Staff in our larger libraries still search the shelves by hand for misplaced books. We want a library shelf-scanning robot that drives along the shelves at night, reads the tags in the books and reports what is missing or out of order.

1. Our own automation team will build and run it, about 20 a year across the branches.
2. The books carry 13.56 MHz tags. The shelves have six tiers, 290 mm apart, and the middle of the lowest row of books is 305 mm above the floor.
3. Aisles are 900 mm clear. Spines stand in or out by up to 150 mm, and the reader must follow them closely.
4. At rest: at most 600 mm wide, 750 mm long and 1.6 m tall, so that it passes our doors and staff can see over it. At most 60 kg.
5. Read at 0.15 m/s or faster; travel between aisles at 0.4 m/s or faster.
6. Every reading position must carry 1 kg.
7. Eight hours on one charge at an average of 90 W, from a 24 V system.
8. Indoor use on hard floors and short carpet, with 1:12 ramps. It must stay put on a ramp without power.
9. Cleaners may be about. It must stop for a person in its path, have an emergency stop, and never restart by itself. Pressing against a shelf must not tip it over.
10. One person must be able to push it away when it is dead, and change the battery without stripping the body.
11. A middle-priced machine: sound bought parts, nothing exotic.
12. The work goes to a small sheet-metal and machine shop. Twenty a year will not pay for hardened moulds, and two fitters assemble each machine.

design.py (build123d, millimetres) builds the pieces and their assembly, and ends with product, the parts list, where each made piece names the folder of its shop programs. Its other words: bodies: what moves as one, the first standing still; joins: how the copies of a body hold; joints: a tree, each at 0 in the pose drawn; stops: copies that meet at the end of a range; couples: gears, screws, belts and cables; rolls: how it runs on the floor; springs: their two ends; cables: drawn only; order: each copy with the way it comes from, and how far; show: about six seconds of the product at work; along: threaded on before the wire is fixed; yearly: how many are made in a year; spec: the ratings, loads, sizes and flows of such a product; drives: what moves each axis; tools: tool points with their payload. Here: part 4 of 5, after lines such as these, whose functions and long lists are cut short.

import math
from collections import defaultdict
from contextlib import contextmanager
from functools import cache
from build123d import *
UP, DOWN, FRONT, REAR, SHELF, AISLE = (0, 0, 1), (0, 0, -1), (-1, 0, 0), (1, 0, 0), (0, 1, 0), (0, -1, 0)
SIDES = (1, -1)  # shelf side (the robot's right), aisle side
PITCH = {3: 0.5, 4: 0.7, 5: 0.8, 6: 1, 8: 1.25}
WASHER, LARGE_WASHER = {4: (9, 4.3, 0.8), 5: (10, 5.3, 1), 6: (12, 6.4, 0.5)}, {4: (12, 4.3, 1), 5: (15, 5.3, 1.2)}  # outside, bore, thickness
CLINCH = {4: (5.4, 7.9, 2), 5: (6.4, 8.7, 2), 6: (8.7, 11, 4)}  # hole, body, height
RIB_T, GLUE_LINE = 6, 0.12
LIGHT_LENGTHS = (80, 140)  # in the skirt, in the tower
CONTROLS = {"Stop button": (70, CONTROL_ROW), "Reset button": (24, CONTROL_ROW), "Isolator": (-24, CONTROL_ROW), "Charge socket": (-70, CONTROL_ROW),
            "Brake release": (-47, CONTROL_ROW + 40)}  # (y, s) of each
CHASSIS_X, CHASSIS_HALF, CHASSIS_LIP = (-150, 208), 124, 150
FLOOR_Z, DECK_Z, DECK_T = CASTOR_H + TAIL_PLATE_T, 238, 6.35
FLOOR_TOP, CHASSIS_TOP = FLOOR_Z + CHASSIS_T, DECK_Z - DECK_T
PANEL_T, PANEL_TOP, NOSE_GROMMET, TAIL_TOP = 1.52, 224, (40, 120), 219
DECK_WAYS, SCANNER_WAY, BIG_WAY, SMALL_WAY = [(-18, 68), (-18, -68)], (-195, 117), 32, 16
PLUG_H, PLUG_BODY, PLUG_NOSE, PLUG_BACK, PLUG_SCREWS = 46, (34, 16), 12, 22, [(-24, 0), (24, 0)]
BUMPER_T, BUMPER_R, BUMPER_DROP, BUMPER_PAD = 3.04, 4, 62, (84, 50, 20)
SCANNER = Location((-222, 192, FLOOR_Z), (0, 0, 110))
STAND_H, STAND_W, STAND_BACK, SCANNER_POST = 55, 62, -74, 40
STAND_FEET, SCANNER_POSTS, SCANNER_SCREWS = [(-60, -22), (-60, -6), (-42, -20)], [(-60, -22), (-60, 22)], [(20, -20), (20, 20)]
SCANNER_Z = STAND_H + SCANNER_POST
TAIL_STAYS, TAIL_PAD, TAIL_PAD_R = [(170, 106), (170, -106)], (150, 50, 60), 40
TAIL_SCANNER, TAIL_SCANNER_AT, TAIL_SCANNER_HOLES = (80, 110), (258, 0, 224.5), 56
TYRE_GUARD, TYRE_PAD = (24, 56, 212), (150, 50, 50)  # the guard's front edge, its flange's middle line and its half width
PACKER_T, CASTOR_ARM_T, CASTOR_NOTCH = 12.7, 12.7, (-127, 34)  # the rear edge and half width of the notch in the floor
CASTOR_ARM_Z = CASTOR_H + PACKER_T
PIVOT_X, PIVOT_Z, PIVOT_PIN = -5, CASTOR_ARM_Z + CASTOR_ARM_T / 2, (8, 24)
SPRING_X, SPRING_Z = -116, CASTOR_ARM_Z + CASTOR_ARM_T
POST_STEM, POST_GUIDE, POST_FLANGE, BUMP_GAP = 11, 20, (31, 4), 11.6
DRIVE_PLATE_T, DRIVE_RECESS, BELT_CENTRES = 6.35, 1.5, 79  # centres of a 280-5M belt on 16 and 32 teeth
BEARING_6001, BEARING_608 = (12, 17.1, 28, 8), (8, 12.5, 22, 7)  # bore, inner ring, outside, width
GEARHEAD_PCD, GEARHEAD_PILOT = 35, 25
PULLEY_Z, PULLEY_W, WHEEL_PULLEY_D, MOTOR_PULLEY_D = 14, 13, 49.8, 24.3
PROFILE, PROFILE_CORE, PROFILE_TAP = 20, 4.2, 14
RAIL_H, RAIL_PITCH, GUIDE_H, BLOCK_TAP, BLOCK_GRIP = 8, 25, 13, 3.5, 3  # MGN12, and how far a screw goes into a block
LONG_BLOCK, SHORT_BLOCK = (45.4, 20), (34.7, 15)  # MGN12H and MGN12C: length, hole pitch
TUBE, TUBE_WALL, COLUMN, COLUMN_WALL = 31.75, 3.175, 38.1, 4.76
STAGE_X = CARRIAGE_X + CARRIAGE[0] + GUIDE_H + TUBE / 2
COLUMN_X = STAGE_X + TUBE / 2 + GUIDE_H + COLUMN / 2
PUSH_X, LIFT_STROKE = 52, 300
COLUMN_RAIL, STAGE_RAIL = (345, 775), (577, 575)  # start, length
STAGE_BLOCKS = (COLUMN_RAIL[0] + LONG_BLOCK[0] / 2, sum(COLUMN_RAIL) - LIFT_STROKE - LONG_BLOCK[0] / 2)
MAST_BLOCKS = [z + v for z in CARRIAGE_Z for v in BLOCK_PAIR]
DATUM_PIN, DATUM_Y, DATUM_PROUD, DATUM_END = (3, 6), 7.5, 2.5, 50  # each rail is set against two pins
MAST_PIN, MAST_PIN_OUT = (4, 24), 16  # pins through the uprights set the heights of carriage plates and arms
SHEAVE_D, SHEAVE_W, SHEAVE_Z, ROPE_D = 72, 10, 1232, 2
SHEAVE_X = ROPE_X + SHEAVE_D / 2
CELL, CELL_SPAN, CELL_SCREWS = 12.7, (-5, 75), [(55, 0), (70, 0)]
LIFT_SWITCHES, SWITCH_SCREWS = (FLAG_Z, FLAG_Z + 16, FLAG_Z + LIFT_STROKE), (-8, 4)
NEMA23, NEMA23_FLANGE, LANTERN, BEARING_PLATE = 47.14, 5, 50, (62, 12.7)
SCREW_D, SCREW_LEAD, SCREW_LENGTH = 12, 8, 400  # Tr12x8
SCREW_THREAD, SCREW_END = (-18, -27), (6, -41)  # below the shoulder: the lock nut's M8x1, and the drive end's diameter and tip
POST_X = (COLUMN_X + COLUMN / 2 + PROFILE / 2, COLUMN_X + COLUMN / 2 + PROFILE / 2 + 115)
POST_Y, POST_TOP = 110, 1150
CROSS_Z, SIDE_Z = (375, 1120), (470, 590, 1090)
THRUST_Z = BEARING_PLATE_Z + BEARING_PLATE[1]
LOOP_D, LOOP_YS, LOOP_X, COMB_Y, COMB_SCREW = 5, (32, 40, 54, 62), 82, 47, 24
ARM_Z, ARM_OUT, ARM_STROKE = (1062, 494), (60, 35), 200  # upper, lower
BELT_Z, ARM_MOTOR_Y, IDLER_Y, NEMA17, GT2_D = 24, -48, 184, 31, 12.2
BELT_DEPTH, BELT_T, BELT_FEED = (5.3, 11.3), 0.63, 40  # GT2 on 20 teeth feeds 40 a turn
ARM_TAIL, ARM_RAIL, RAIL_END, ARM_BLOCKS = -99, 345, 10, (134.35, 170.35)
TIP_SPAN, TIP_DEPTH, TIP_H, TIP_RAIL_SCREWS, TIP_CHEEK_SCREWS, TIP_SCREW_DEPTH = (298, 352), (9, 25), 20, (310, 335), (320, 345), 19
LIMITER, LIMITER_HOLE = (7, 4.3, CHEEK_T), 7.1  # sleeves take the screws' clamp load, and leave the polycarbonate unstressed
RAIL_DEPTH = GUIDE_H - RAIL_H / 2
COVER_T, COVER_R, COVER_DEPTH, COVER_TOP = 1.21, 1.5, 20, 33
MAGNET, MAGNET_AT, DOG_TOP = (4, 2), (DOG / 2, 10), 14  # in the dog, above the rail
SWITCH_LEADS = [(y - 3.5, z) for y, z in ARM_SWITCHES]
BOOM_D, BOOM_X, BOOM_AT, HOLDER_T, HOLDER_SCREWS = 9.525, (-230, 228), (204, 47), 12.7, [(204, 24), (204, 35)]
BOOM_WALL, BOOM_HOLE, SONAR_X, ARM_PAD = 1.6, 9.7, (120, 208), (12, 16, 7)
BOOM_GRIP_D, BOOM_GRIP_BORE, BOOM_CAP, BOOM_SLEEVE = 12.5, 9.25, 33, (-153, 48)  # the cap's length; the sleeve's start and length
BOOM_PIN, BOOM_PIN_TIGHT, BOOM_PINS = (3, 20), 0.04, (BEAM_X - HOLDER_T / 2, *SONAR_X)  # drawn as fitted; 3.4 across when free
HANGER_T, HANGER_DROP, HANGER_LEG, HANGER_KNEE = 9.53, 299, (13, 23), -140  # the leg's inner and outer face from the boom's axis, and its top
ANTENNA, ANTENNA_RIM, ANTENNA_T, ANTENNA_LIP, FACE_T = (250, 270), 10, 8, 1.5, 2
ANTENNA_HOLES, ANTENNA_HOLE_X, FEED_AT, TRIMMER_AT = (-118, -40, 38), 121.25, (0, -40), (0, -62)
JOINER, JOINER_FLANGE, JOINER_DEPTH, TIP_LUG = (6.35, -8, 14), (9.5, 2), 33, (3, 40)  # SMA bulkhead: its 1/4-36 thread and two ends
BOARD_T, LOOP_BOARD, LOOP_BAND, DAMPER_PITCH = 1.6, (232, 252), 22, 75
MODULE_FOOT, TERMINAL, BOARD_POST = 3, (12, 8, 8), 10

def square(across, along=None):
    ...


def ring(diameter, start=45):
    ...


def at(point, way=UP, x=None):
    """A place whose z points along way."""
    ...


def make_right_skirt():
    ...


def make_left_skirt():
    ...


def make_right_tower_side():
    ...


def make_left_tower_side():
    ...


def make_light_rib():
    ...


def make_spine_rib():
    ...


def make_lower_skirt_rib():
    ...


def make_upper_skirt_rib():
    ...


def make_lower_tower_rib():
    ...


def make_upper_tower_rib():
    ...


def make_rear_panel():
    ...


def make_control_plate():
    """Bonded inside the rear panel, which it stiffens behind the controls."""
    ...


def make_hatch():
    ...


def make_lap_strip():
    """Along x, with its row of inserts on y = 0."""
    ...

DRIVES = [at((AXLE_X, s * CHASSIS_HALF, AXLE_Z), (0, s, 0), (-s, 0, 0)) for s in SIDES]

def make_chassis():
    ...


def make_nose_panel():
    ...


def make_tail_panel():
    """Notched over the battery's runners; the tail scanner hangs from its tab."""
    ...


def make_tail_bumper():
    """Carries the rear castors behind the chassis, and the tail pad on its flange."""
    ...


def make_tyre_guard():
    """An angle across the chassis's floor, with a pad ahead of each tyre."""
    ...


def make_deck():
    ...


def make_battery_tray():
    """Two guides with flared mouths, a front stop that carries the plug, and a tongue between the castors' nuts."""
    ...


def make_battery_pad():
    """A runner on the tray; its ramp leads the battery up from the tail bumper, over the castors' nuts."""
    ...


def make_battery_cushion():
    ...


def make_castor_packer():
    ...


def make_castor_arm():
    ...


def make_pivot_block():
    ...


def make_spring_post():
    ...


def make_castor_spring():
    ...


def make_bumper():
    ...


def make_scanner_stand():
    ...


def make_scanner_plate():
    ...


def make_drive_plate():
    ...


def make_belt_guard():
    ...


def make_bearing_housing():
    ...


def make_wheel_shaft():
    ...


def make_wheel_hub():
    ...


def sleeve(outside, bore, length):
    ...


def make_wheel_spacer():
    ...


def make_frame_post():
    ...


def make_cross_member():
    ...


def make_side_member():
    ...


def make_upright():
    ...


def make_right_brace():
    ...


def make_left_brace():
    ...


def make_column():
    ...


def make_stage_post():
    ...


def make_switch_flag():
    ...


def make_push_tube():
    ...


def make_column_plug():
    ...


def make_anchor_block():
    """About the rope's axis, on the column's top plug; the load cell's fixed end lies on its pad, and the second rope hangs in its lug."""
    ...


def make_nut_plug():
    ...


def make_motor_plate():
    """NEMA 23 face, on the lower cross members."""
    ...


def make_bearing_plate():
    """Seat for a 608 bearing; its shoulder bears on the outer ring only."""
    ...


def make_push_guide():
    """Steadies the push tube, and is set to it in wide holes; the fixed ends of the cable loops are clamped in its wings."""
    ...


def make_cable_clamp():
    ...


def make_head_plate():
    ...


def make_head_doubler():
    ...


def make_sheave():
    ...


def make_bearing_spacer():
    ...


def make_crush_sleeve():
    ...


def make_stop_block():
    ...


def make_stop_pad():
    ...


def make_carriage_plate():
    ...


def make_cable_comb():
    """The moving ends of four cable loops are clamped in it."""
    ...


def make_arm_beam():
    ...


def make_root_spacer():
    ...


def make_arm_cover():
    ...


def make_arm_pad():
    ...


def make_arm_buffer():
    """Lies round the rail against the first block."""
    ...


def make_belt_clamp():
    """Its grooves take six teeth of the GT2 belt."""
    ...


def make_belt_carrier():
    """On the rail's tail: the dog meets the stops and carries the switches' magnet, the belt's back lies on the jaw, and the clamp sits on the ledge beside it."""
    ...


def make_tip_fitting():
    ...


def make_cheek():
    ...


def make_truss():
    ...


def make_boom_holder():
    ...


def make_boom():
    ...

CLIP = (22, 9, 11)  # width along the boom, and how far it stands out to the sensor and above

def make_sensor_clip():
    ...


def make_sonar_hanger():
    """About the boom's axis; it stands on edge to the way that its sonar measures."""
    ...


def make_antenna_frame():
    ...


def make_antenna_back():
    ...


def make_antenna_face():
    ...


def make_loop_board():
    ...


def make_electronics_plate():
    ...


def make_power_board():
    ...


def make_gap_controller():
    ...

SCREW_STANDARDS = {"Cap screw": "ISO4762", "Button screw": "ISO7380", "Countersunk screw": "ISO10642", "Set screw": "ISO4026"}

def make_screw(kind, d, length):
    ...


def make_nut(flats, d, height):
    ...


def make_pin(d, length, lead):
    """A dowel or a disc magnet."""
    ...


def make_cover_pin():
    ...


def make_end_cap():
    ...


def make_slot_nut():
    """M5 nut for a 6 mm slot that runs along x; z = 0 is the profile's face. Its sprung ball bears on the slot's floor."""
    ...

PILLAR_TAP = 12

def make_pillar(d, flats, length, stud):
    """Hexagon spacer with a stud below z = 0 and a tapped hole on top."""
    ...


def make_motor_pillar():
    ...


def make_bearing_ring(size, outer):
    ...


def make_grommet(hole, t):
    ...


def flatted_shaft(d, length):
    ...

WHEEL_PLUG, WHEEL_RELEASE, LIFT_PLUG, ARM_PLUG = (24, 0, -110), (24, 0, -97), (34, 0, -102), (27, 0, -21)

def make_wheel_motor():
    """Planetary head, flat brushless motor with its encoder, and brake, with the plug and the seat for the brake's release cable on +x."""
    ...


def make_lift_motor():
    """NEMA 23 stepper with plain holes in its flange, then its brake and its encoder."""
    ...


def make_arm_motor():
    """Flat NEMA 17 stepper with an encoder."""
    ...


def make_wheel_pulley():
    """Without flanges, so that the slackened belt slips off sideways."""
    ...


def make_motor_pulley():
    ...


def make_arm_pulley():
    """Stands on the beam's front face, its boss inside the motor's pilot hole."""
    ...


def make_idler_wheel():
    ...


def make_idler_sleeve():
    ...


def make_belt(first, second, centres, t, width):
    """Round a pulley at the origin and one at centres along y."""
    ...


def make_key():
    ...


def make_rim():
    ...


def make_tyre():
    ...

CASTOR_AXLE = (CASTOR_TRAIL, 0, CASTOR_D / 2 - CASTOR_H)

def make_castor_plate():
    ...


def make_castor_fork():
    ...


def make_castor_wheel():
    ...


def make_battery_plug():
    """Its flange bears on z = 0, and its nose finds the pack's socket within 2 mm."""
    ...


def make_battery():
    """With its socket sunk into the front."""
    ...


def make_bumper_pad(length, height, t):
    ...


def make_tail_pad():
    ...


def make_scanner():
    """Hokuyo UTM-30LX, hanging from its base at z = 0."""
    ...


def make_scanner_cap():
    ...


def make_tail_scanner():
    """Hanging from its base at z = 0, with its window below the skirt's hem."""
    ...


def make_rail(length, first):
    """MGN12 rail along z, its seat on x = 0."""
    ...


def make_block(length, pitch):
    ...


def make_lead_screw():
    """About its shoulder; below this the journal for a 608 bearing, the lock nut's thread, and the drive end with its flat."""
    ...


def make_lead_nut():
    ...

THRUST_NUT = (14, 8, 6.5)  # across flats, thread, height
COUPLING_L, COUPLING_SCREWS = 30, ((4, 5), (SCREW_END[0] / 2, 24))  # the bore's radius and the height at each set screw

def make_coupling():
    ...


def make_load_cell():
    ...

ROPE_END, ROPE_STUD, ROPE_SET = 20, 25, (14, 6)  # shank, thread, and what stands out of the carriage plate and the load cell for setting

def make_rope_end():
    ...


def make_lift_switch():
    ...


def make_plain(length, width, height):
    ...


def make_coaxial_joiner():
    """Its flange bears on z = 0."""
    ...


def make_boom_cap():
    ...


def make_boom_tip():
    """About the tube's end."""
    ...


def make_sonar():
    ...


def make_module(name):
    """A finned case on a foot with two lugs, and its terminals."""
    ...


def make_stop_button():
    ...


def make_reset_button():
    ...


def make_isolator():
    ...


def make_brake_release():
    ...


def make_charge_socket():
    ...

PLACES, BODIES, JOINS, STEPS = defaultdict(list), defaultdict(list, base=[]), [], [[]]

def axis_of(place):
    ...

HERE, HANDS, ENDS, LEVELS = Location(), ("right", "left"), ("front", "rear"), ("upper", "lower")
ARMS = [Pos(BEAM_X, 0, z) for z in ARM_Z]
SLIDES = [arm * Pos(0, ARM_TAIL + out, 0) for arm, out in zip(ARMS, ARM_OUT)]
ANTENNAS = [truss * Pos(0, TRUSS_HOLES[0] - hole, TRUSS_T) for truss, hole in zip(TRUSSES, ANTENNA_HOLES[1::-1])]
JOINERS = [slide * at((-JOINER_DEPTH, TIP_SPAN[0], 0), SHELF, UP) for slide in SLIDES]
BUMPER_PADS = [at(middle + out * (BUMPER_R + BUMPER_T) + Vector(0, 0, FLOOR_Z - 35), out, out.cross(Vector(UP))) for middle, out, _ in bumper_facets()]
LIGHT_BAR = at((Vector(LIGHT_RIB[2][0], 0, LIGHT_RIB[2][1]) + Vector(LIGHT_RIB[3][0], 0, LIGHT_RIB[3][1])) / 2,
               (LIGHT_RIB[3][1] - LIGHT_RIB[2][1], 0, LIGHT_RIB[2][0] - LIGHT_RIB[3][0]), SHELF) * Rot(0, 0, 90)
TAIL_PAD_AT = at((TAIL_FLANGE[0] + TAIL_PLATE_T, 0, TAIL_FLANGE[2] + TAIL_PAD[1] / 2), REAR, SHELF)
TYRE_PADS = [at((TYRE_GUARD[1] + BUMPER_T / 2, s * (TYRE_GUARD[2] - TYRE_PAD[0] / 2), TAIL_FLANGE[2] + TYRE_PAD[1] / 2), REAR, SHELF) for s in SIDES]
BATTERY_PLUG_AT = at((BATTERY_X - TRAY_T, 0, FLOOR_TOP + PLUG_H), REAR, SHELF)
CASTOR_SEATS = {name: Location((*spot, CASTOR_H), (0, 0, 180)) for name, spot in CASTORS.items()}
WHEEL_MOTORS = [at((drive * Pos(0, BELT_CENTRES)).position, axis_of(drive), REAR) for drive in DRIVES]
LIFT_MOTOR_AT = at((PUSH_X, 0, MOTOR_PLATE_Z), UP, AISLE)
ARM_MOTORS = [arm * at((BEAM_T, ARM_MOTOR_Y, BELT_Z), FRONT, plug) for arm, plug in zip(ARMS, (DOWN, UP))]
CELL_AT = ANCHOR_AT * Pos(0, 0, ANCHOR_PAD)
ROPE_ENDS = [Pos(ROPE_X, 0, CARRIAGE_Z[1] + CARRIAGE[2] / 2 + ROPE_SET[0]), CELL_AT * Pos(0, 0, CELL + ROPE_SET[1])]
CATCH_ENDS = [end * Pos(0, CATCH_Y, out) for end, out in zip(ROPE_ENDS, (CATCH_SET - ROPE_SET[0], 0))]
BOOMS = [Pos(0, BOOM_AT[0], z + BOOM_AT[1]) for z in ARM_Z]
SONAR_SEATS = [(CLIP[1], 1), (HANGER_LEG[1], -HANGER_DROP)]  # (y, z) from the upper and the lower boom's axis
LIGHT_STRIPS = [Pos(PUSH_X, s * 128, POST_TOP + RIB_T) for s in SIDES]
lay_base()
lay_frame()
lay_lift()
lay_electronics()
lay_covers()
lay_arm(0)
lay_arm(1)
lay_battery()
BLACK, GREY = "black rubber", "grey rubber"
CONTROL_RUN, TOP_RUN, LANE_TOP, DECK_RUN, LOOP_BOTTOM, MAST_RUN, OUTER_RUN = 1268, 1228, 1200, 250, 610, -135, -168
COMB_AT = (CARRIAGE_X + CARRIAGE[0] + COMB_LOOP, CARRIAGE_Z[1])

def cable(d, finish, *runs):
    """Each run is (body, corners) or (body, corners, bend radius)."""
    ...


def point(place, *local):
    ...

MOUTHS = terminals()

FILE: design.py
# Each lead stands off the plate to its level (x), and runs up or down in its lane (y); without a lane it runs straight.
LANES = {
    "Brake release": (194, -78), "Brake release left": (173, -96), "Brake release right": (206, -24),
    "Charge socket": (164, -120), "Charge socket pilot": (182, -102), "Computer controller": (182, None), "Computer reader": (179, None), "Computer scanner": (182, 108),
    "Computer tail scanner": (185, -84), "Computer wheels": (176, None), "Converter computer": (188, None), "Converter controller": (170, None),
    "Converter reader": (173, None), "Converter scanner": (173, 102), "First contactor out": (194, None),
    "Gap controller lift": (170, None), "Gap controller light 1": (155, 96), "Gap controller light 2": (149, -114), "Gap controller light 3": (152, -102),
    "Gap controller lower": (164, 108), "Gap controller lower sensors": (164, None), "Gap controller rope": (152, -18), "Gap controller switches": (149, -120),
    "Gap controller upper": (164, None), "Gap controller upper sensors": (158, None), "Isolator": (191, -84), "Lift driver motor": (209, None),
    "Lower driver motor": (173, -30), "Power board battery": (164, -132), "Power board feed": (194, None), "Power board lift": (182, 84),
    "Power board logic": (200, -84), "Power board lower": (170, None), "Power board return": (197, None), "Power board safety": (188, 114),
    "Power board sense": (173, -84), "Power board upper": (170, None), "Power board wheels": (179, None), "Reader lower": (179, None), "Reader upper": (179, -6),
    "Reset button": (185, 90), "Safety relay brakes": (203, 90), "Safety relay bumper": (197, None), "Safety relay first": (191, None),
    "Safety relay scanner": (197, 120), "Safety relay speed": (188, None),
    "Safety relay second": (191, None), "Safety relay status": (206, None), "Safety relay tail bumper": (194, 96), "Stop button": (185, 114),
    "Upper driver motor": (173, None), "Wheel driver left": (203, -126), "Wheel driver right": (182, None),
}


def lead_off(name, z, shift=0):
    """From a terminal into its lane, and along this to z."""
    (x, y, start), (level, lane) = MOUTHS[name], LANES[name]
    if name.startswith(tuple(CONTROLS)):
        return [(x, y, start), (x, y, CONTROL_RUN), (x, lane, LANE_TOP), (level, lane, LANE_TOP - 130), (level, lane, z)]
    lane = y + shift if lane is None else lane + shift
    return [(x, y + shift, start - shift), (level, y + shift, start - shift), (level, lane, start - shift), (level, lane, z)]


def patch(start, end, d, finish=GREY):
    (x, y, z), (level, lane) = MOUTHS[end], LANES[start]
    cable(d, finish, ("base", [*lead_off(start, z)[:2 if lane is None else 4], (level, y, z), (x, y, z)]))


def to_deck(name, y, lift=0):
    """Down the lane, and forward over the deck."""
    return [*lead_off(name, DECK_RUN + lift), (POST_X[1] + 20, y, DECK_RUN + lift)]


def loop(name, y, finish, on_mast, *beyond):
    """Over the frame's head, and in a hanging loop that rises with the stage to the comb on the mast."""
    (x, z), grip = COMB_AT, CROSS_Z[1] + PROFILE / 2
    radius = (LOOP_X - x) / 2
    fixed = [*lead_off(name, TOP_RUN), (LOOP_X + 30, y, TOP_RUN), (LOOP_X, y, TOP_RUN), (LOOP_X, y, grip)]
    hanging = [(LOOP_X, y, LOOP_BOTTOM + radius), (LOOP_X, y, LOOP_BOTTOM), (x, y, LOOP_BOTTOM), (x, y, LOOP_BOTTOM + radius)]
    cable(LOOP_D, finish, ("base", fixed), ("stage", hanging, radius), ("mast", [(x, y, z - 7), *on_mast]), *beyond)


def wire_plate():
    for start, end, d in (("Isolator", "Power board isolator", 7), ("Charge socket", "Power board charge", 5), ("Power board feed", "First contactor in", 4),
                          ("First contactor out", "Second contactor in", 4), ("Power board return", "Second contactor out", 4), ("Power board wheels", "Wheel driver power", 5),
                          ("Power board lift", "Lift driver power", 4), ("Power board upper", "Upper driver power", 4), ("Power board lower", "Lower driver power", 4),
                          ("Power board logic", "Converter power", 4), ("Converter computer", "Computer power", 4), ("Converter reader", "Reader power", 4),
                          ("Converter controller", "Gap controller power", 3)):
        patch(start, end, d, "red rubber")
    for start, end in (("Power board safety", "Safety relay power"), ("Safety relay first", "First contactor coil"), ("Safety relay second", "Second contactor coil"),
                       ("Safety relay brakes", "Wheel driver brakes"), ("Safety relay status", "Gap controller status"), ("Stop button", "Safety relay button"),
                       ("Reset button", "Safety relay reset"), ("Charge socket pilot", "Safety relay charger"), ("Power board sense", "Gap controller sense"),
                       ("Brake release", "Safety relay release"), ("Safety relay speed", "Wheel driver speed"),
                       ("Computer wheels", "Wheel driver link"), ("Computer controller", "Gap controller link"), ("Computer reader", "Reader link"),
                       ("Gap controller lift", "Lift driver step"), ("Gap controller upper", "Upper driver step"), ("Gap controller lower", "Lower driver step")):
        patch(start, end, 3)
    x, y, z = point(CELL_AT, CELL_SPAN[1] - 12, -CELL / 2, CELL / 2)
    cable(3, GREY, ("base", [*lead_off("Gap controller rope", TOP_RUN), (LOOP_X + 10, y - 24, TOP_RUN), (LOOP_X + 10, y - 24, z), (x, y - 24, z), (x, y, z)]))
    for name, strip in zip(("Gap controller light 1", "Gap controller light 2"), LIGHT_STRIPS):
        end = point(strip, LIGHT_LENGTHS[1] / 2 - 5, 0, 3)
        cable(2.5, GREY, ("base", [*lead_off(name, TOP_RUN), (*end[:2], TOP_RUN), end]))
    for k, z in enumerate(LIFT_SWITCHES):
        x, y, run, outside = COLUMN_X + 10, -COLUMN / 2 - 3.5, LIFT_SWITCHES[0] + 16 * k, -POST_Y - 20
        down = [(x + 12, y, run), (x + 12, y, z)] * (z > run)
        cable(2.5, GREY, ("base", [*lead_off("Gap controller switches", run, 3 - 3 * k), (POST_X[1] + 20, outside, run), (10, outside, run), (10, y, run), *down, (x, y, z)]))


def wire_base():
    x, y = DECK_WAYS[0]
    plug, lane, high = point(BATTERY_PLUG_AT, -PLUG_BODY[0] / 2, 0, 7 - PLUG_BACK), -y - 8, DECK_RUN + 62
    cable(7, "red rubber", ("base", [*to_deck("Power board battery", lane, high - DECK_RUN), (x + 2, lane, high), (x + 2, lane, plug[2]), (plug[0], lane + 32, plug[2]), plug]))
    for hand, s, motor in zip(HANDS, SIDES, WHEEL_MOTORS):
        for name, d, mouth, down, lane, lift in ((f"Wheel driver {hand}", 6, WHEEL_PLUG, x + 6, y - 7, 16), (f"Brake release {hand}", 5, WHEEL_RELEASE, x - 7, y - 1, 47)):
            end = point(motor, *mouth)
            cable(d, BLACK, ("base", [*to_deck(name, s * lane, lift), (down, s * lane, DECK_RUN + lift), (down, s * lane, end[2]), (down, *end[1:]), end]))
    plug = point(LIFT_MOTOR_AT, *LIFT_PLUG)
    cable(6, BLACK, ("base", [*to_deck("Lift driver motor", -76, plug[2] - DECK_RUN), (plug[0], -76, plug[2]), plug]))
    pad, lane, high = point(BUMPER_PADS[2], 0, 0, BUMPER_PAD[2] / 2), y + 7, DECK_RUN + 34
    nose = [(x, lane, high), (x, lane, NOSE_GROMMET[1] + 12), (-170, *NOSE_GROMMET), (pad[0], *NOSE_GROMMET), (pad[0], NOSE_GROMMET[0], pad[2] + BUMPER_PAD[1] / 2)]
    cable(3, BLACK, ("base", [*to_deck("Safety relay bumper", lane, high - DECK_RUN), *nose]))
    for pair in zip(BUMPER_PADS, BUMPER_PADS[1:]):
        ends = [point(pad, s * (BUMPER_PAD[0] / 2 + out), 0, BUMPER_PAD[2] / 2) for pad, s, outs in zip(pair, (1, -1), ((0, 2), (2, 0))) for out in outs]
        cable(2, BLACK, ("base", ends))
    beside, (first, last) = CHASSIS_HALF + 12, (point(TAIL_PAD_AT, s * TAIL_PAD[0] / 2, 15, 10) for s in SIDES)
    tail = [(218, beside, DECK_RUN), (218, beside, 215), (198, beside, 160), (198, beside, first[2] + 20), (first[0], beside - 42, first[2]), first]
    cable(3, BLACK, ("base", [*lead_off("Safety relay tail bumper", DECK_RUN + 80), *tail]))
    top = point(TYRE_PADS[1], 0, TYRE_PAD[1] / 2, 10)
    cable(3, BLACK, ("base", [last, (last[0], 42 - beside, last[2]), (198, -beside, FLOOR_TOP), (*top[:2], FLOOR_TOP), top]))
    cable(3, BLACK, ("base", [point(pad, -s * TYRE_PAD[0] / 2, 15, 10) for pad, s in zip(TYRE_PADS, SIDES)]))
    for name, s in (("Safety relay scanner", 1), ("Computer tail scanner", -1)):
        plug = point(Pos(TAIL_SCANNER_AT), -22, s * TAIL_SCANNER[0] / 2, -20)
        cable(4, BLACK, ("base", [*lead_off(name, DECK_RUN + 130), (plug[0], s * 45, DECK_RUN + 50), (plug[0], s * 60, DECK_RUN), (plug[0], s * 60, plug[2]), plug]))
    for name, s, lane in (("Converter scanner", 1, 88), ("Computer scanner", -1, 94)):
        way, end = point(SCANNER, STAND_BACK - 6, 2.2 * s, SCANNER_Z - 20), point(SCANNER, -30, 2.2 * s, SCANNER_Z - 20)
        cable(4, BLACK, ("base", [*to_deck(name, lane, 8), (-165 - 10 * s, lane, DECK_RUN + 8), (*way[:2], DECK_RUN + 8), way, end]))
    feed = [point(LIGHT_BAR, 0, 0, lift) for lift in (100, 2)]
    cable(2.5, GREY, ("base", [*to_deck("Gap controller light 3", -90, feed[0][2] - DECK_RUN), (feed[0][0], -90, feed[0][2]), *feed]))


def wire_arm(k):
    level, arm, slide, z, side = LEVELS[k], ARMS[k], SLIDES[k], ARM_Z[k], (-1, 1)[k]  # side: the leads pass below the upper arm and above the lower
    (x, comb), boom = COMB_AT, z + BOOM_AT[1]

    def over(y):
        return [(x, y, comb + 55), (MAST_RUN, y, comb + 55)]

    plug, y = point(ARM_MOTORS[k], *ARM_PLUG), -LOOP_YS[2 + k]
    loop(f"{level.title()} driver motor", y, GREY, [*over(y), (*plug[:2], plug[2] + side * 100), plug])
    for hole, s in zip(SWITCH_LEADS, (-1, 1)):
        corners = [(0, *hole), (11, *hole), (11, hole[0], 39), (11, ARM_MOTOR_Y + s * 21, 39)]
        cable(2, BLACK, ("mast", [point(arm, *c) for c in corners]))

    y, pass_z, sonar_y = LOOP_YS[2 * k], boom + side * 9, BOOM_AT[0] + CLIP[1] + 2
    out = [(OUTER_RUN + 4, y, comb + 115), (OUTER_RUN, 130, z - 30), (OUTER_RUN, 186, z - 30), (-138, 188, z - 10), (-138, 188, pass_z)] if k == 0 else \
        [(MAST_RUN, y, z + 110), (OUTER_RUN, y, z + 76), (OUTER_RUN, 150, z + 68), (OUTER_RUN, 182, z + 68)]
    sonars = [point(BOOMS[k], u, SONAR_SEATS[k][0] + 2, SONAR_SEATS[k][1]) for u in (SONAR_X[0] - 11, SONAR_X[0] + 11, SONAR_X[1] - 11)]
    beside = SONAR_X[0] - 32
    down = [(0, sonar_y, pass_z)] if k == 0 else [(beside, sonar_y, pass_z), (beside, sonars[0][1], boom + HANGER_KNEE)]
    along = [(-90, sonar_y, pass_z), *down, (beside, *sonars[0][1:]), sonars[0]]
    loop(f"Gap controller {level} sensors", y, BLACK, [*over(y)[:1 + k], *out, *along])
    cable(3, BLACK, ("mast", sonars[1:]))

    y, feed = LOOP_YS[1 + 2 * k], point(ANTENNAS[k], *FEED_AT, ANTENNA_T - BOARD_T)
    joiner, out = JOINERS[k], OUTER_RUN - 10
    if k == 0:
        hanging = [(MAST_RUN, y, comb - 130), (OUTER_RUN, 10, comb - 130), (OUTER_RUN, 10, comb + 70), (out - 8, 150, z - 40)]
    else:
        hanging = [(MAST_RUN, y, z + 230), (out, y - 30, z + 200), (out, -25, z + 160), (out, -25, z + 60), (out - 10, 130, z + 25)]
    loop(f"Reader {level}", y, BLACK, [*over(y), *hanging], (f"{level} slide", [point(joiner, side * 12, 0, -45), point(joiner, 0, 0, -24), point(joiner, 0, 0, JOINER[1])]))
    edge, tab = point(slide, -60, TIP_SPAN[1] - 8, 0), feed[1] - 20
    pigtail = [point(joiner, 0, 0, JOINER[2]), point(joiner, 0, 0, JOINER[2] + 12), edge, (edge[0], tab, z - side * 30), (feed[0], tab, feed[2]), feed]
    cable(2.5, "white plastic", (f"{level} slide", pigtail))


def reeve(ends):
    (x0, y, z0), (x1, _, z1), radius = *(point(end, 0, 0, ROPE_END) for end in ends), SHEAVE_D / 2
    octagon = [point(Location((SHEAVE_X, y, SHEAVE_Z), (0, -22.5 - 45 * k, 0)), radius / math.cos(math.pi / 8), 0, 0) for k in range(4)]
    turn = [(x1, y, SHEAVE_Z), *octagon, (x0, y, SHEAVE_Z)]
    cable(ROPE_D, "steel", ("base", [(x1, y, z1), (x1, y, z1 + 10)]), ("stage", turn, radius), ("mast", [(x0, y, z0 + 10), (x0, y, z0)]))


wire_plate()
wire_base()
wire_arm(0)
wire_arm(1)
reeve(ROPE_ENDS)
reeve(CATCH_ENDS)


# ---------------------------------------------------------------- The product


def made(material, finish, *names):
    return {name: {"folder": name.lower().replace(" ", "_"), "material": material, "finish": finish} for name in names}


def bought(what, finish, grams, material=None, threads=()):
    piece = {"bought": what, "finish": finish, "grams": grams}
    if material:
        piece["material"] = material
    if threads:
        piece["threads"] = list(threads)
    return piece


def thread(d, start, end, male=False, pitch=None):
    return {"male": male, "d": d, "pitch": pitch or PITCH[d], "from": list(start), "to": list(end)}


def tapped(d, spots, depth):
    return [thread(d, (u, v, 0), (u, v, -depth)) for u, v in spots]


def pillar_threads(d, length, stud):
    return [thread(d, (0, 0, 0), (0, 0, -stud), True), thread(d, (0, 0, length), (0, 0, length - 2.5 * d))]


def block_threads(pitch):
    return [thread(3, (GUIDE_H, y, z), (GUIDE_H - BLOCK_TAP, y, z)) for y, z in square(20, pitch)]


ALLOY, SHEET_ALLOY, PROFILE_ALLOY = "aluminium 6061-T6", "aluminium 5052-H32", "aluminium 6063-T6"
WHEEL_MOTOR = "flat brushless motor 24 V 60 W 3000 rpm, 42 mm, with 19:1 gearhead, 500-line encoder and 0.12 Nm power-off brake with cable release"
LIFT_MOTOR = "closed-loop stepper motor NEMA 23, 24 V 3 A 1.2 Nm, 1000-line encoder, power-off brake"
ARM_MOTOR = "flat closed-loop stepper motor NEMA 17, 24 V 1 A 0.09 Nm, 1000-line encoder"
CASTOR, WHEEL, LASER = "swivel castor 75 mm, 50 kg", "foam-filled wheel 190 x 47, non-marking", "laser scanner Hokuyo UTM-30LX 12 V 8 W"
COLUMN_GUIDE, MAST_GUIDE = f"linear guide MGN12H, rail {COLUMN_RAIL[1]} with two blocks", f"linear guide MGN12H, rail {STAGE_RAIL[1]} with four blocks"
ARM_GUIDE, IDLER = f"linear guide MGN12C, rail {ARM_RAIL} with two blocks", "GT2 idler 20 teeth on ball bearings"
LEAD_SCREW = f"lead screw Tr{SCREW_D}x{SCREW_LEAD} x {SCREW_LENGTH}, one end machined for a fixed bearing, with brass flange nut"
SMA_PITCH = 0.706
PANEL_THREAD = [thread(22, (0, 0, 0), (0, 0, -16), True, 1)]

PIECES = {
    **made("ABS", "white paint", "Right skirt", "Left skirt", "Right tower side", "Left tower side", "Rear panel", "Hatch", "Spine rib"),
    **made("ABS", "white plastic", "Lower skirt rib", "Upper skirt rib", "Lower tower rib", "Upper tower rib", "Lap strip", "Antenna back", "Antenna face"),
    **made("ABS", "#5f74c4 plastic", "Antenna frame"),
    **made("ABS", "light grey plastic", "Control plate"),
    **made("acrylic", "#dcdcff plastic", "Light rib"),
    **made("PC", "white plastic", "Truss"),
    **made("PC", "clear", "Cheek"),
    **made(SHEET_ALLOY, "#a3202a paint", "Chassis", "Nose panel"),
    **made(SHEET_ALLOY, "black paint", "Bumper", "Scanner stand", "Scanner plate", "Right brace", "Left brace", "Head plate", "Arm cover", "Tail panel", "Tyre guard"),
    **made(SHEET_ALLOY, "aluminium", "Electronics plate", "Cable clamp", "Head doubler"),
    **made(ALLOY, "black anodised", "Deck", "Drive plate", "Column", "Stage post", "Push tube", "Motor plate", "Carriage plate", "Arm beam", "Root spacer", "Sonar hanger"),
    **made("aluminium 7075-T6", "black anodised", "Boom"),
    **made(ALLOY, "aluminium", "Bearing housing", "Wheel hub", "Wheel spacer", "Column plug", "Nut plug", "Bearing plate", "Sheave", "Bearing spacer", "Belt carrier", "Tip fitting"),
    **made(ALLOY, "aluminium", "Crush sleeve", "Stop block", "Belt clamp", "Boom holder", "Castor arm", "Castor packer", "Spring post", "Anchor block"),
    **made(PROFILE_ALLOY, "aluminium", "Frame post", "Cross member", "Side member", "Upright"),
    **made("steel C45", "steel", "Wheel shaft"),
    **made("steel DC01", "zinc steel", "Battery tray", "Switch flag"),
    **made("mild steel S235", "black paint", "Tail bumper"),
    **made("rubber", "black rubber", "Stop pad", "Arm pad", "Arm buffer"),
    **made("foam", "black rubber", "Battery cushion"),
    **made("acetal (POM)", "black plastic", "Push guide", "Battery pad", "Pivot block"),
    **made("spring steel", "steel", "Castor spring"),
    **made("PETG", "black plastic", "Belt guard", "Cable comb", "Sensor clip"),
    **made("FR4", "green plastic", "Power board", "Gap controller", "Loop board"),
    **{name: {"bought": f"{SCREW_STANDARDS[name.rpartition(' ')[0]]} {name.split()[-1]}"} for name in PLACES if name.rpartition(" ")[0] in SCREW_STANDARDS},
    "Button screw M3x6": {"bought": "ISO7380 M3x6", "finish": "zinc steel"},
    **{f"Lock nut M{d}": {"bought": f"ISO10511 M{d}"} for d in (3, 5, 8)},
    **{f"Clinch nut M{d}": {"bought": f"CLINCH M{d}"} for d in CLINCH},
    **{f"Bearing {size} {which} ring": {"bought": f"BEARING {size}"} for size in (6001, 608) for which in ("inner", "outer")},
    **{f"Insert M{d}x6": {"bought": f"INSERT M{d}x6"} for d in (3, 4)},
    **{f"Large washer M{d}": bought(f"large washer ISO 7093 M{d}", "zinc steel", d / 4, "steel") for d in LARGE_WASHER},
    **{f"Washer M{d}": {"bought": f"ISO7089 M{d}"} for d in (4, 5)},
    **{f"Dowel {d}x{length}": {"bought": f"ISO2338 {d}x{length}"} for d, length in (DATUM_PIN, MAST_PIN, PIVOT_PIN)},
    "Magnet": {"bought": "MAGNET {}x{}".format(*MAGNET)},
    "Wave washer M6": {"bought": "DIN137 M6"},
    "Nut M4": {"bought": "ISO4032 M4"},
    "End cap": bought("end cap with a ribbed peg for 20 mm profile", "light grey plastic", 1.5, "PA6"),
    "Board standoff": {"bought": f"STANDOFF M3x{BOARD_POST}"},
    "Nylon screw M3x16": bought("nylon screw M3x16", "white plastic", 0.15, "PA6", [thread(3, (0, 0, 0), (0, 0, -16), True)]),
    "Slot nut": bought("T-slot nut M5 with a sprung ball, for a 6 mm slot", "zinc steel", 2, "steel", [thread(5, (0, 0, -0.4), (0, 0, -5))]),
    "Cover pin": bought("tapered locating pin 10 x 10 with M5 stud", "steel", 6, "steel", [thread(5, (0, 0, 0), (0, 0, -5), True)]),
    "Scanner pillar": bought("hexagon spacer M4x40, male-female", "steel", 12, "steel", pillar_threads(4, SCANNER_POST, 6)),
    "Motor pillar": bought("hexagon spacer M5x50, female-female", "steel", 18, "steel", [thread(5, (0, 0, z), (0, 0, z + PILLAR_TAP)) for z in (0, LANTERN - PILLAR_TAP)]),
    "Cover pillar": bought("hexagon spacer M3x20, male-female", "steel", 3, "steel", pillar_threads(3, COVER_DEPTH, 6)),
    "End washer": bought("shaft end washer 6.4 x 22 x 3", "zinc steel", 8, "steel"),
    "Spring pin": bought("slotted spring pin ISO 8752 {}x{}".format(*BOOM_PIN), "blackened steel", 0.7, "spring steel"),
    "Compression limiter": bought("compression limiter for M4, 7 x 6", "aluminium", 0.4, "aluminium"),
    "Key": bought("parallel key DIN 6885 A 4x4x32", "steel", 4, "steel"),

    "Deck grommet": bought("grommet for a 32 hole in 6.35 plate", "black rubber", 4, "rubber"),
    "Small grommet": bought("grommet for a 16 hole in 6.35 plate", "black rubber", 2, "rubber"),
    "Nose grommet": bought("grommet for a 16 hole in 1.5 sheet", "black rubber", 1, "rubber"),
    "Wheel motor": bought(WHEEL_MOTOR, "black paint", 1050, threads=tapped(4, ring(GEARHEAD_PCD), 8)),
    "Wheel motor shaft": bought(WHEEL_MOTOR, "steel", 15),
    "Wheel pulley": bought("timing pulley GT3 5M, 32 teeth, without flanges, bore 12 keyed", "aluminium", 65, "aluminium"),
    "Motor pulley": bought("timing pulley GT3 5M, 16 teeth, bore 8", "aluminium", 20, "aluminium", [thread(4, (4, 0, -3.5), (10, 0, -3.5))]),
    "Wheel belt": bought("timing belt GT3 280-5MGT-9", "black rubber", 10, "rubber"),
    "Rim": bought(WHEEL, "black plastic", 190, "PA6-GF30"),
    "Tyre": bought(WHEEL, "dark grey rubber", 560, "rubber"),
    "Castor plate": bought(CASTOR, "zinc steel", 150),
    "Castor fork": bought(CASTOR, "zinc steel", 160),
    "Castor wheel": bought(CASTOR, "dark grey plastic", 120),
    "Battery": bought("battery pack LiFePO4 25.6 V 30 Ah, with protection board, thermistor, 30 A fuse, drawer socket and pull strap", "dark blue plastic", 7000),
    "Battery plug": bought("floating drawer connector 32 V 40 A", "black plastic", 30, threads=tapped(3, PLUG_SCREWS, 6)),
    "Bumper pad": bought("foam safety bumper 84 x 50 x 20, 24 V, for an 8k2 monitored chain", "black rubber", 50),
    "Tail pad": bought("foam safety bumper 150 x 50 x 60 with rounded ends, 24 V, for an 8k2 monitored chain", "black rubber", 130),
    "Tyre pad": bought("foam safety bumper 150 x 50 x 50, 24 V, for an 8k2 monitored chain", "black rubber", 120),
    "Tail scanner": bought("safety laser scanner, type 3, PL d, 270 degrees, 17 to 30 V 6 W, with two switched fields, two safe outputs and Ethernet", "black plastic", 800,
                           threads=tapped(4, square(TAIL_SCANNER_HOLES), 8)),
    "Scanner": bought(LASER, "black plastic", 350, threads=tapped(3, SCANNER_SCREWS, 6)),
    "Scanner cap": bought(LASER, "orange plastic", 20),
    "Lift motor": bought(LIFT_MOTOR, "black paint", 1690),
    "Lift motor shaft": bought(LIFT_MOTOR, "steel", 13),
    "Coupling": bought("shaft coupling 8 to 6, 20 x 30, 3 Nm", "steel", 55, "steel", [thread(4, (r, 0, z), (10, 0, z)) for r, z in COUPLING_SCREWS]),
    "Thrust nut": bought("self-locking bearing nut M8x1", "steel", 6, "steel", [thread(8, (0, 0, 0), (0, 0, THRUST_NUT[2]), pitch=1)]),
    "Lead screw": bought(LEAD_SCREW, "steel", 280, "stainless steel 304", [thread(8, *((0, 0, z) for z in SCREW_THREAD), True, 1)]),
    "Lead nut": bought(LEAD_SCREW, "brass", 32, "brass"),
    "Load cell": bought("beam load cell 50 kg with amplifier, 5 V", "aluminium", 32),
    "Column rail": bought(COLUMN_GUIDE, "steel", 505),
    "Column block": bought(COLUMN_GUIDE, "steel", 54, threads=block_threads(LONG_BLOCK[1])),
    "Mast rail": bought(MAST_GUIDE, "steel", 375),
    "Mast block": bought(MAST_GUIDE, "steel", 54, threads=block_threads(LONG_BLOCK[1])),
    "Rope end": bought("swaged stud M4 for 2 mm wire rope", "steel", 4, "stainless steel 316", [thread(4, (0, 0, 0), (0, 0, -ROPE_STUD), True)]),
    "Lift switch": bought("inductive proximity switch, flat, 4 mm range, 12 V NPN", "yellow plastic", 12),
    "Arm motor": bought(ARM_MOTOR, "black paint", 220, threads=tapped(3, square(NEMA17), 5)),
    "Arm motor shaft": bought(ARM_MOTOR, "steel", 5),
    "Arm pulley": bought("timing pulley GT2, 20 teeth, bore 5", "aluminium", 6, "aluminium", [thread(3, (2.5, 0, 1.5), (8, 0, 1.5))]),
    "Idler sleeve": bought(IDLER, "steel", 2),
    "Idler wheel": bought(IDLER, "aluminium", 4),
    "Arm belt": bought("endless timing belt GT2, 6 wide, 504 long", "black rubber", 4, "rubber"),
    "Arm rail": bought(ARM_GUIDE, "steel", 225),
    "Arm block": bought(ARM_GUIDE, "steel", 34, threads=block_threads(SHORT_BLOCK[1])),
    "Arm switch": bought("Hall switch 5 V, open collector", "black plastic", 1),
    "Coaxial joiner": bought("SMA bulkhead joiner, 50 ohm", "brass", 6, "brass", [thread(JOINER[0], (0, 0, 0), (0, 0, JOINER[2]), True, SMA_PITCH)]),
    "Joiner nut": bought("SMA panel nut 1/4-36", "brass", 0.4, "brass", [thread(JOINER[0], (0, 0, 0), (0, 0, 2), pitch=SMA_PITCH)]),
    "Boom cap": bought("push-on end cap for 9.5 tube", "black rubber", 2, "rubber"),
    "Boom tip": bought("push-on domed safety cap, 20 across, for 9.5 tube", "black rubber", 4, "rubber"),
    "Boom sleeve": bought("cable sleeve for 9.5 tube", "black rubber", 3, "rubber"),
    "Sonar": bought("ultrasonic range sensor 5 V, 30 to 500 mm, analogue output", "black plastic", 5),
    "Wheel driver": bought("dual brushless motor driver 24 V 2 x 7.5 A, with brake and encoder outputs", "dark grey paint", 300),
    "Contactor": bought("mini contactor 32 V DC 40 A, coil 17 to 32 V, with mirror contact", "light grey plastic", 210),
    "Converter": bought("DC-DC converter 24 V to 12 V 100 W, filtered", "aluminium", 230),
    "Safety relay": bought("configurable safety relay 18 to 32 V, with scanner and 8k2 bumper inputs, scanner field switching, speed and direction monitor, monitored reset and contactor feedback",
                           "yellow plastic", 300),
    "Lift driver": bought("closed-loop stepper driver 24 V 5 A, with enable, alarm and brake output", "black paint", 290),
    "Arm driver": bought("closed-loop stepper driver 24 V, 1 A at most, with enable, alarm, and limit inputs that it passes on", "black paint", 200),
    "Computer": bought("fanless computer 12 V 25 W, with wireless link", "dark grey paint", 950),
    "Reader": bought("RFID reader 13.56 MHz, two ports, 12 V 12 W", "aluminium", 520),
    "Stop button": bought("emergency stop button 22 mm, latching, two break contacts, 24 V", "red plastic", 50, threads=PANEL_THREAD),
    "Reset button": bought("push button 22 mm, one make contact, 24 V", "blue plastic", 30, threads=PANEL_THREAD),
    "Isolator": bought("isolator switch 22 mm, 32 V 32 A", "black plastic", 60, threads=PANEL_THREAD),
    "Brake release": bought("quarter-turn control 22 mm for two Bowden cables, locking past centre, with a break contact, 24 V", "yellow plastic", 70, threads=PANEL_THREAD),
    "Charge socket": bought("charge socket 22 mm, 32 V 10 A, with pilot contact", "black plastic", 25, threads=PANEL_THREAD),
    "Panel nut": bought("panel nut M22x1", "black plastic", 2, "PA6", [thread(22, (0, 0, 0), (0, 0, 5), pitch=1)]),
    "Light bar": bought("LED bar 12 V 1 W, blue", "#b9b9ff plastic", 3),
    "Light strip": bought("LED strip 12 V 2 W, blue", "#b9b9ff plastic", 4),
}


def hinge(name, on_body, moves, place):
    return {"name": name, "type": "hinge", "on": on_body, "moves": moves, "at": list(place.position), "axis": [round(v, 6) for v in axis_of(place)]}


def slide(name, on_body, moves, point, axis, travel):
    return {"name": name, "type": "slide", "on": on_body, "moves": moves, "at": list(point), "axis": axis, "range": travel}


DROOP = -round(math.degrees(math.atan2(CASTOR_ARM_Z - FLOOR_TOP, PIVOT_X - CASTOR_NOTCH[0])), 2)
BUMP = round(math.degrees(math.atan2(BUMP_GAP, PIVOT_X - SPRING_X + POST_GUIDE / 2)) - 0.02, 2)
JOINTS = [
    slide("lift", "base", "stage", (COLUMN_X - COLUMN / 2 - RAIL_H, 0, STAGE_BLOCKS[0]), UP, [0, LIFT_STROKE]),
    slide("mast", "stage", "mast", (STAGE_X - TUBE / 2 - RAIL_H, 0, MAST_BLOCKS[0]), UP, [0, LIFT_STROKE]),
    hinge("lift screw", "base", "screw", Pos(PUSH_X, 0, THRUST_Z)),
    hinge("sheave", "stage", "sheave", at((SHEAVE_X, 0, SHEAVE_Z), SHELF)),
    # The castor droops below level only where the floor falls away under it, as when the wheels stand on a threshold.
    hinge("suspension", "base", "castor arm", at((PIVOT_X, 0, PIVOT_Z), SHELF)) | {"range": [DROOP, BUMP]},
]
COUPLES = [
    {"follows": "lift screw", "drive": "lift", "ratio": -360 / SCREW_LEAD, "between": ["Lead screw-1", "Lead nut-1"], "unit": True},
    # The rope doubles the stage's 300 mm: the antennas rise 600 mm, which is two tiers.
    {"follows": "mast", "drive": "lift", "ratio": 1, "cable": True},
    {"follows": "sheave", "drive": "lift", "ratio": 360 / (math.pi * SHEAVE_D), "cable": True},
]
STOPS = [
    {"joint": "lift", "at": 0, "between": ["Column block-1", "Stop pad-1"]},
    {"joint": "lift", "at": LIFT_STROKE, "between": ["Column block-2", "Stop pad-2"]},
    {"joint": "mast", "at": 0, "between": ["Mast block-1", "Stop pad-3"]},
    {"joint": "mast", "at": LIFT_STROKE, "between": ["Mast block-4", "Stop pad-4"]},
    {"joint": "suspension", "at": DROOP, "between": ["Castor arm-1", "Chassis-1"]},
    {"joint": "suspension", "at": BUMP, "between": ["Castor arm-1", "Spring post-1"]},
]
# Lift: 0.9 Nm at 450 rpm on an 8 mm lead at 50% gives 350 N; the screw doesn't lock itself, so the brake holds the lift.
# Wheels: 0.19 Nm x 38 x 0.65, and the driver limits the peak; the two brakes hold 96 N, and a 1:12 ramp asks 41.
# Arms: 0.06 Nm at speed and 0.09 at standstill, on a 6.4 mm radius: they cannot press hard enough to tip the robot.
MOTORS = [{"joint": "lift", "by": ["Lift motor-1", "Lift motor shaft-1"], "rated": 350, "peak": 470, "speed": 60, "brake": True}]
for name, castor in CASTOR_SEATS.items():
    JOINTS += [
        hinge(f"{name} swivel", "castor arm" if name == "front" else "base", f"{name} fork", castor * Pos(0, 0, -10)),
        hinge(f"{name} castor", f"{name} fork", f"{name} roller", castor * at(CASTOR_AXLE, AISLE)),
    ]
for n, (hand, level) in enumerate(zip(HANDS, LEVELS), 1):
    out, arm = ARM_OUT[n - 1], ARMS[n - 1]
    JOINTS += [
        hinge(f"{hand} wheel", "base", f"{hand} wheel", at(DRIVES[n - 1].position, AISLE)),
        hinge(f"{hand} motor", "base", f"{hand} rotor", at((DRIVES[n - 1] * Pos(0, BELT_CENTRES)).position, AISLE)),
        slide(f"{level} arm", "mast", f"{level} slide", (arm * Pos(-RAIL_DEPTH, ARM_BLOCKS[0], 0)).position, SHELF, [-out, ARM_STROKE - out]),
        hinge(f"{level} pulley", "mast", f"{level} rotor", arm * at((0, ARM_MOTOR_Y, BELT_Z), REAR)),
        hinge(f"{level} idler", "mast", f"{level} idler", arm * at((-8, IDLER_Y, BELT_Z), REAR)),
    ]
    COUPLES += [
        {"follows": f"{hand} motor", "drive": f"{hand} wheel", "between": [f"Motor pulley-{n}", f"Wheel pulley-{n}"], "belt": f"Wheel belt-{n}"},
        {"follows": f"{level} pulley", "drive": f"{level} arm", "ratio": 360 / BELT_FEED, "between": [f"Arm pulley-{n}", f"Belt clamp-{n}"], "belt": f"Arm belt-{n}"},
        {"follows": f"{level} idler", "drive": f"{level} pulley", "between": [f"Idler wheel-{n}", f"Arm pulley-{n}"], "belt": f"Arm belt-{n}"},
    ]
    STOPS += [
        {"joint": f"{level} arm", "at": -out, "between": [f"Belt carrier-{n}", f"Arm pad-{n}"]},
        {"joint": f"{level} arm", "at": ARM_STROKE - out, "between": [f"Belt carrier-{n}", f"Arm buffer-{n}"]},
    ]
    MOTORS += [
        {"joint": f"{hand} wheel", "by": [f"Wheel motor-{n}", f"Wheel motor shaft-{n}"], "rated": 4.5, "peak": 6, "speed": 300, "brake": True},
        {"joint": f"{level} arm", "by": [f"Arm motor-{n}", f"Arm motor shaft-{n}"], "rated": 9, "peak": 14, "speed": 200},
    ]


def copies(piece, part):
    return [place * part for place in PLACES[piece]]


if __name__ == "__main__":
    assembly = Compound(children=[
        *copies("Chassis", make_chassis()),  # Chassis
        *copies("Castor arm", make_castor_arm()),  # Castor arm
        *copies("Pivot block", make_pivot_block()),  # Pivot block
        *copies("Castor packer", make_castor_packer()),  # Castor packer
        *copies("Castor spring", make_castor_spring()),  # Castor spring
        *copies("Spring post", make_spring_post()),  # Spring post
        *copies("Tail bumper", make_tail_bumper()),  # Tail bumper
        *copies("Tyre guard", make_tyre_guard()),  # Tyre guard
        *copies("Battery tray", make_battery_tray()),  # Battery tray
        *copies("Battery pad", make_battery_pad()),  # Battery pad
        *copies("Wheel shaft", make_wheel_shaft()),  # Wheel shaft
        *copies("Bearing housing", make_bearing_housing()),  # Bearing housing
        *copies("Drive plate", make_drive_plate()),  # Drive plate
        *copies("Wheel spacer", make_wheel_spacer()),  # Wheel spacer
        *copies("Belt guard", make_belt_guard()),  # Belt guard
        *copies("Wheel hub", make_wheel_hub()),  # Wheel hub
        *copies("Nose panel", make_nose_panel()),  # Nose panel
        *copies("Bumper", make_bumper()),  # Bumper
        *copies("Scanner stand", make_scanner_stand()),  # Scanner stand
        *copies("Scanner plate", make_scanner_plate()),  # Scanner plate
        *copies("Deck", make_deck()),  # Deck
        *copies("Frame post", make_frame_post()),  # Frame post
        *copies("Cross member", make_cross_member()),  # Cross member
        *copies("Side member", make_side_member()),  # Side member
        *copies("Right brace", make_right_brace()),  # Right brace
        *copies("Left brace", make_left_brace()),  # Left brace
        *copies("Column", make_column()),  # Column
        *copies("Column plug", make_column_plug()),  # Column plug
        *copies("Motor plate", make_motor_plate()),  # Motor plate
        *copies("Bearing spacer", make_bearing_spacer()),  # Bearing spacer
        *copies("Bearing plate", make_bearing_plate()),  # Bearing plate
        *copies("Nut plug", make_nut_plug()),  # Nut plug
        *copies("Push tube", make_push_tube()),  # Push tube
        *copies("Push guide", make_push_guide()),  # Push guide
        *copies("Cable clamp", make_cable_clamp()),  # Cable clamp
        *copies("Anchor block", make_anchor_block()),  # Anchor block
        *copies("Stop block", make_stop_block()),  # Stop block
        *copies("Stop pad", make_stop_pad()),  # Stop pad
        *copies("Stage post", make_stage_post()),  # Stage post
        *copies("Switch flag", make_switch_flag()),  # Switch flag
        *copies("Head plate", make_head_plate()),  # Head plate
        *copies("Head doubler", make_head_doubler()),  # Head doubler
        *copies("Crush sleeve", make_crush_sleeve()),  # Crush sleeve
        *copies("Sheave", make_sheave()),  # Sheave
        *copies("Upright", make_upright()),  # Upright
        *copies("Carriage plate", make_carriage_plate()),  # Carriage plate
        *copies("Cable comb", make_cable_comb()),  # Cable comb
        *copies("Electronics plate", make_electronics_plate()),  # Electronics plate
        *copies("Power board", make_power_board()),  # Power board
        *copies("Gap controller", make_gap_controller()),  # Gap controller
        *copies("Right skirt", make_right_skirt()),  # Right skirt
        *copies("Lower skirt rib", make_lower_skirt_rib()),  # Lower skirt rib
        *copies("Upper skirt rib", make_upper_skirt_rib()),  # Upper skirt rib
        *copies("Light rib", make_light_rib()),  # Light rib
        *copies("Spine rib", make_spine_rib()),  # Spine rib
        *copies("Left skirt", make_left_skirt()),  # Left skirt
        *copies("Right tower side", make_right_tower_side()),  # Right tower side
        *copies("Lower tower rib", make_lower_tower_rib()),  # Lower tower rib
        *copies("Upper tower rib", make_upper_tower_rib()),  # Upper tower rib
        *copies("Lap strip", make_lap_strip()),  # Lap strip
        *copies("Left tower side", make_left_tower_side()),  # Left tower side
        *copies("Rear panel", make_rear_panel()),  # Rear panel
        *copies("Control plate", make_control_plate()),  # Control plate
        *copies("Hatch", make_hatch()),  # Hatch
        *copies("Root spacer", make_root_spacer()),  # Root spacer
        *copies("Arm beam", make_arm_beam()),  # Arm beam
        *copies("Arm pad", make_arm_pad()),  # Arm pad
        *copies("Arm buffer", make_arm_buffer()),  # Arm buffer
        *copies("Belt carrier", make_belt_carrier()),  # Belt carrier
        *copies("Tip fitting", make_tip_fitting()),  # Tip fitting
        *copies("Belt clamp", make_belt_clamp()),  # Belt clamp
        *copies("Boom holder", make_boom_holder()),  # Boom holder
        *copies("Boom", make_boom()),  # Boom
        *copies("Sensor clip", make_sensor_clip()),  # Sensor clip
        *copies("Sonar hanger", make_sonar_hanger()),  # Sonar hanger
        *copies("Arm cover", make_arm_cover()),  # Arm cover
        *copies("Truss", make_truss()),  # Truss
        *copies("Cheek", make_cheek()),  # Cheek
        *copies("Antenna frame", make_antenna_frame()),  # Antenna frame
        *copies("Antenna back", make_antenna_back()),  # Antenna back
        *copies("Antenna face", make_antenna_face()),  # Antenna face
        *copies("Loop board", make_loop_board()),  # Loop board
        *copies("Tail panel", make_tail_panel()),  # Tail panel
        *copies("Battery cushion", make_battery_cushion()),  # Battery cushion
        *copies("Castor plate", make_castor_plate()),  # Castor plate
        *copies("Castor fork", make_castor_fork()),  # Castor fork
        *copies("Castor wheel", make_castor_wheel()),  # Castor wheel
        *copies("Bearing 6001 inner ring", make_bearing_ring(BEARING_6001, False)),  # Bearing 6001 inner ring
        *copies("Bearing 6001 outer ring", make_bearing_ring(BEARING_6001, True)),  # Bearing 6001 outer ring
        *copies("Wheel motor", make_wheel_motor()),  # Wheel motor
        *copies("Wheel motor shaft", flatted_shaft(8, 27)),  # Wheel motor shaft
        *copies("Key", make_key()),  # Key
        *copies("Wheel pulley", make_wheel_pulley()),  # Wheel pulley
        *copies("Motor pulley", make_motor_pulley()),  # Motor pulley
        *copies("Wheel belt", make_belt(WHEEL_PULLEY_D, MOTOR_PULLEY_D, BELT_CENTRES, 1.8, 9)),  # Wheel belt
        *copies("End washer", sleeve(22, 6.4, 3)),  # End washer
        *copies("Rim", make_rim()),  # Rim
        *copies("Tyre", make_tyre()),  # Tyre
        *copies("Nose grommet", make_grommet(SMALL_WAY, PANEL_T)),  # Nose grommet
        *copies("Bumper pad", make_bumper_pad(*BUMPER_PAD)),  # Bumper pad
        *copies("Tail pad", make_tail_pad()),  # Tail pad
        *copies("Tyre pad", make_bumper_pad(*TYRE_PAD)),  # Tyre pad
        *copies("Scanner pillar", make_pillar(4, 7, SCANNER_POST, 6)),  # Scanner pillar
        *copies("Scanner", make_scanner()),  # Scanner
        *copies("Scanner cap", make_scanner_cap()),  # Scanner cap
        *copies("Tail scanner", make_tail_scanner()),  # Tail scanner
        *copies("Deck grommet", make_grommet(BIG_WAY, DECK_T)),  # Deck grommet
        *copies("Small grommet", make_grommet(SMALL_WAY, DECK_T)),  # Small grommet
        *copies("Slot nut", make_slot_nut()),  # Slot nut
        *copies("Cover pin", make_cover_pin()),  # Cover pin
        *copies("Lift motor", make_lift_motor()),  # Lift motor
        *copies("Lift motor shaft", flatted_shaft(8, 21)),  # Lift motor shaft
        *copies("Motor pillar", make_motor_pillar()),  # Motor pillar
        *copies("Coupling", make_coupling()),  # Coupling
        *copies("Bearing 608 inner ring", make_bearing_ring(BEARING_608, False)),  # Bearing 608 inner ring
        *copies("Bearing 608 outer ring", make_bearing_ring(BEARING_608, True)),  # Bearing 608 outer ring
        *copies("Lead screw", make_lead_screw()),  # Lead screw
        *copies("Lead nut", make_lead_nut()),  # Lead nut
        *copies("Thrust nut", make_nut(*THRUST_NUT)),  # Thrust nut
        *copies("Column rail", make_rail(COLUMN_RAIL[1], RAIL_PITCH / 2)),  # Column rail
        *copies("Column block", make_block(*LONG_BLOCK)),  # Column block
        *copies("Lift switch", make_lift_switch()),  # Lift switch
        *copies("Mast rail", make_rail(STAGE_RAIL[1], RAIL_PITCH / 2)),  # Mast rail
        *copies("Mast block", make_block(*LONG_BLOCK)),  # Mast block
        *copies("End cap", make_end_cap()),  # End cap
        *copies("Rope end", make_rope_end()),  # Rope end
        *copies("Load cell", make_load_cell()),  # Load cell
        *copies("Board standoff", sleeve(4.2, 3, BOARD_POST)),  # Board standoff
        *copies("Wheel driver", make_module("Wheel driver")),  # Wheel driver
        *copies("Contactor", make_module("Contactor")),  # Contactor
        *copies("Converter", make_module("Converter")),  # Converter
        *copies("Safety relay", make_module("Safety relay")),  # Safety relay
        *copies("Lift driver", make_module("Lift driver")),  # Lift driver
        *copies("Arm driver", make_module("Arm driver")),  # Arm driver
        *copies("Computer", make_module("Computer")),  # Computer
        *copies("Reader", make_module("Reader")),  # Reader
        *copies("Light bar", make_plain(LIGHT_LENGTHS[0], RIB_T, 2)),  # Light bar
        *copies("Light strip", make_plain(LIGHT_LENGTHS[1], 10, 3)),  # Light strip
        *copies("Stop button", make_stop_button()),  # Stop button
        *copies("Reset button", make_reset_button()),  # Reset button
        *copies("Panel nut", make_nut(27, 22, 5)),  # Panel nut
        *copies("Isolator", make_isolator()),  # Isolator
        *copies("Charge socket", make_charge_socket()),  # Charge socket
        *copies("Brake release", make_brake_release()),  # Brake release
        *copies("Arm motor", make_arm_motor()),  # Arm motor
        *copies("Arm motor shaft", flatted_shaft(5, 18)),  # Arm motor shaft
        *copies("Arm pulley", make_arm_pulley()),  # Arm pulley
        *copies("Idler sleeve", make_idler_sleeve()),  # Idler sleeve
        *copies("Idler wheel", make_idler_wheel()),  # Idler wheel
        *copies("Arm belt", make_belt(GT2_D, GT2_D, IDLER_Y - ARM_MOTOR_Y, BELT_T, 6)),  # Arm belt
        *copies("Arm switch", make_plain(10, 8, 4)),  # Arm switch
        *copies("Cover pillar", make_pillar(3, 5.5, COVER_DEPTH, 6)),  # Cover pillar
        *copies("Arm rail", make_rail(ARM_RAIL, RAIL_END)),  # Arm rail
        *copies("Arm block", make_block(*SHORT_BLOCK)),  # Arm block
        *copies("Coaxial joiner", make_coaxial_joiner()),  # Coaxial joiner
        *copies("Joiner nut", make_nut(8, JOINER[0], 2)),  # Joiner nut
        *copies("Magnet", make_pin(*MAGNET, 0.15)),  # Magnet
        *copies("Boom cap", make_boom_cap()),  # Boom cap
        *copies("Boom tip", make_boom_tip()),  # Boom tip
        *copies("Boom sleeve", sleeve(BOOM_GRIP_D, BOOM_GRIP_BORE, BOOM_SLEEVE[1])),  # Boom sleeve
        *copies("Spring pin", sleeve(BOOM_PIN[0] + BOOM_PIN_TIGHT, 1.8, BOOM_PIN[1])),  # Spring pin
        *copies("Compression limiter", sleeve(*LIMITER)),  # Compression limiter
        *copies("Sonar", make_sonar()),  # Sonar
        *copies("Battery", make_battery()),  # Battery
        *copies("Battery plug", make_battery_plug()),  # Battery plug
        *copies("Button screw M3x10", make_screw("Button screw", 3, 10)),  # Button screw M3x10
        *copies("Button screw M3x12", make_screw("Button screw", 3, 12)),  # Button screw M3x12
        *copies("Button screw M3x14", make_screw("Button screw", 3, 14)),  # Button screw M3x14
        *copies("Button screw M3x6", make_screw("Button screw", 3, 6)),  # Button screw M3x6
        *copies("Button screw M3x8", make_screw("Button screw", 3, 8)),  # Button screw M3x8
        *copies("Button screw M4x10", make_screw("Button screw", 4, 10)),  # Button screw M4x10
        *copies("Button screw M4x12", make_screw("Button screw", 4, 12)),  # Button screw M4x12
        *copies("Button screw M4x14", make_screw("Button screw", 4, 14)),  # Button screw M4x14
        *copies("Button screw M4x16", make_screw("Button screw", 4, 16)),  # Button screw M4x16
        *copies("Button screw M4x8", make_screw("Button screw", 4, 8)),  # Button screw M4x8
        *copies("Button screw M5x12", make_screw("Button screw", 5, 12)),  # Button screw M5x12
        *copies("Button screw M5x16", make_screw("Button screw", 5, 16)),  # Button screw M5x16
        *copies("Button screw M5x22", make_screw("Button screw", 5, 22)),  # Button screw M5x22
        *copies("Button screw M5x30", make_screw("Button screw", 5, 30)),  # Button screw M5x30
        *copies("Button screw M5x45", make_screw("Button screw", 5, 45)),  # Button screw M5x45
        *copies("Button screw M5x50", make_screw("Button screw", 5, 50)),  # Button screw M5x50
        *copies("Button screw M6x10", make_screw("Button screw", 6, 10)),  # Button screw M6x10
        *copies("Button screw M6x14", make_screw("Button screw", 6, 14)),  # Button screw M6x14
        *copies("Button screw M6x16", make_screw("Button screw", 6, 16)),  # Button screw M6x16
        *copies("Button screw M6x25", make_screw("Button screw", 6, 25)),  # Button screw M6x25
        *copies("Button screw M8x55", make_screw("Button screw", 8, 55)),  # Button screw M8x55
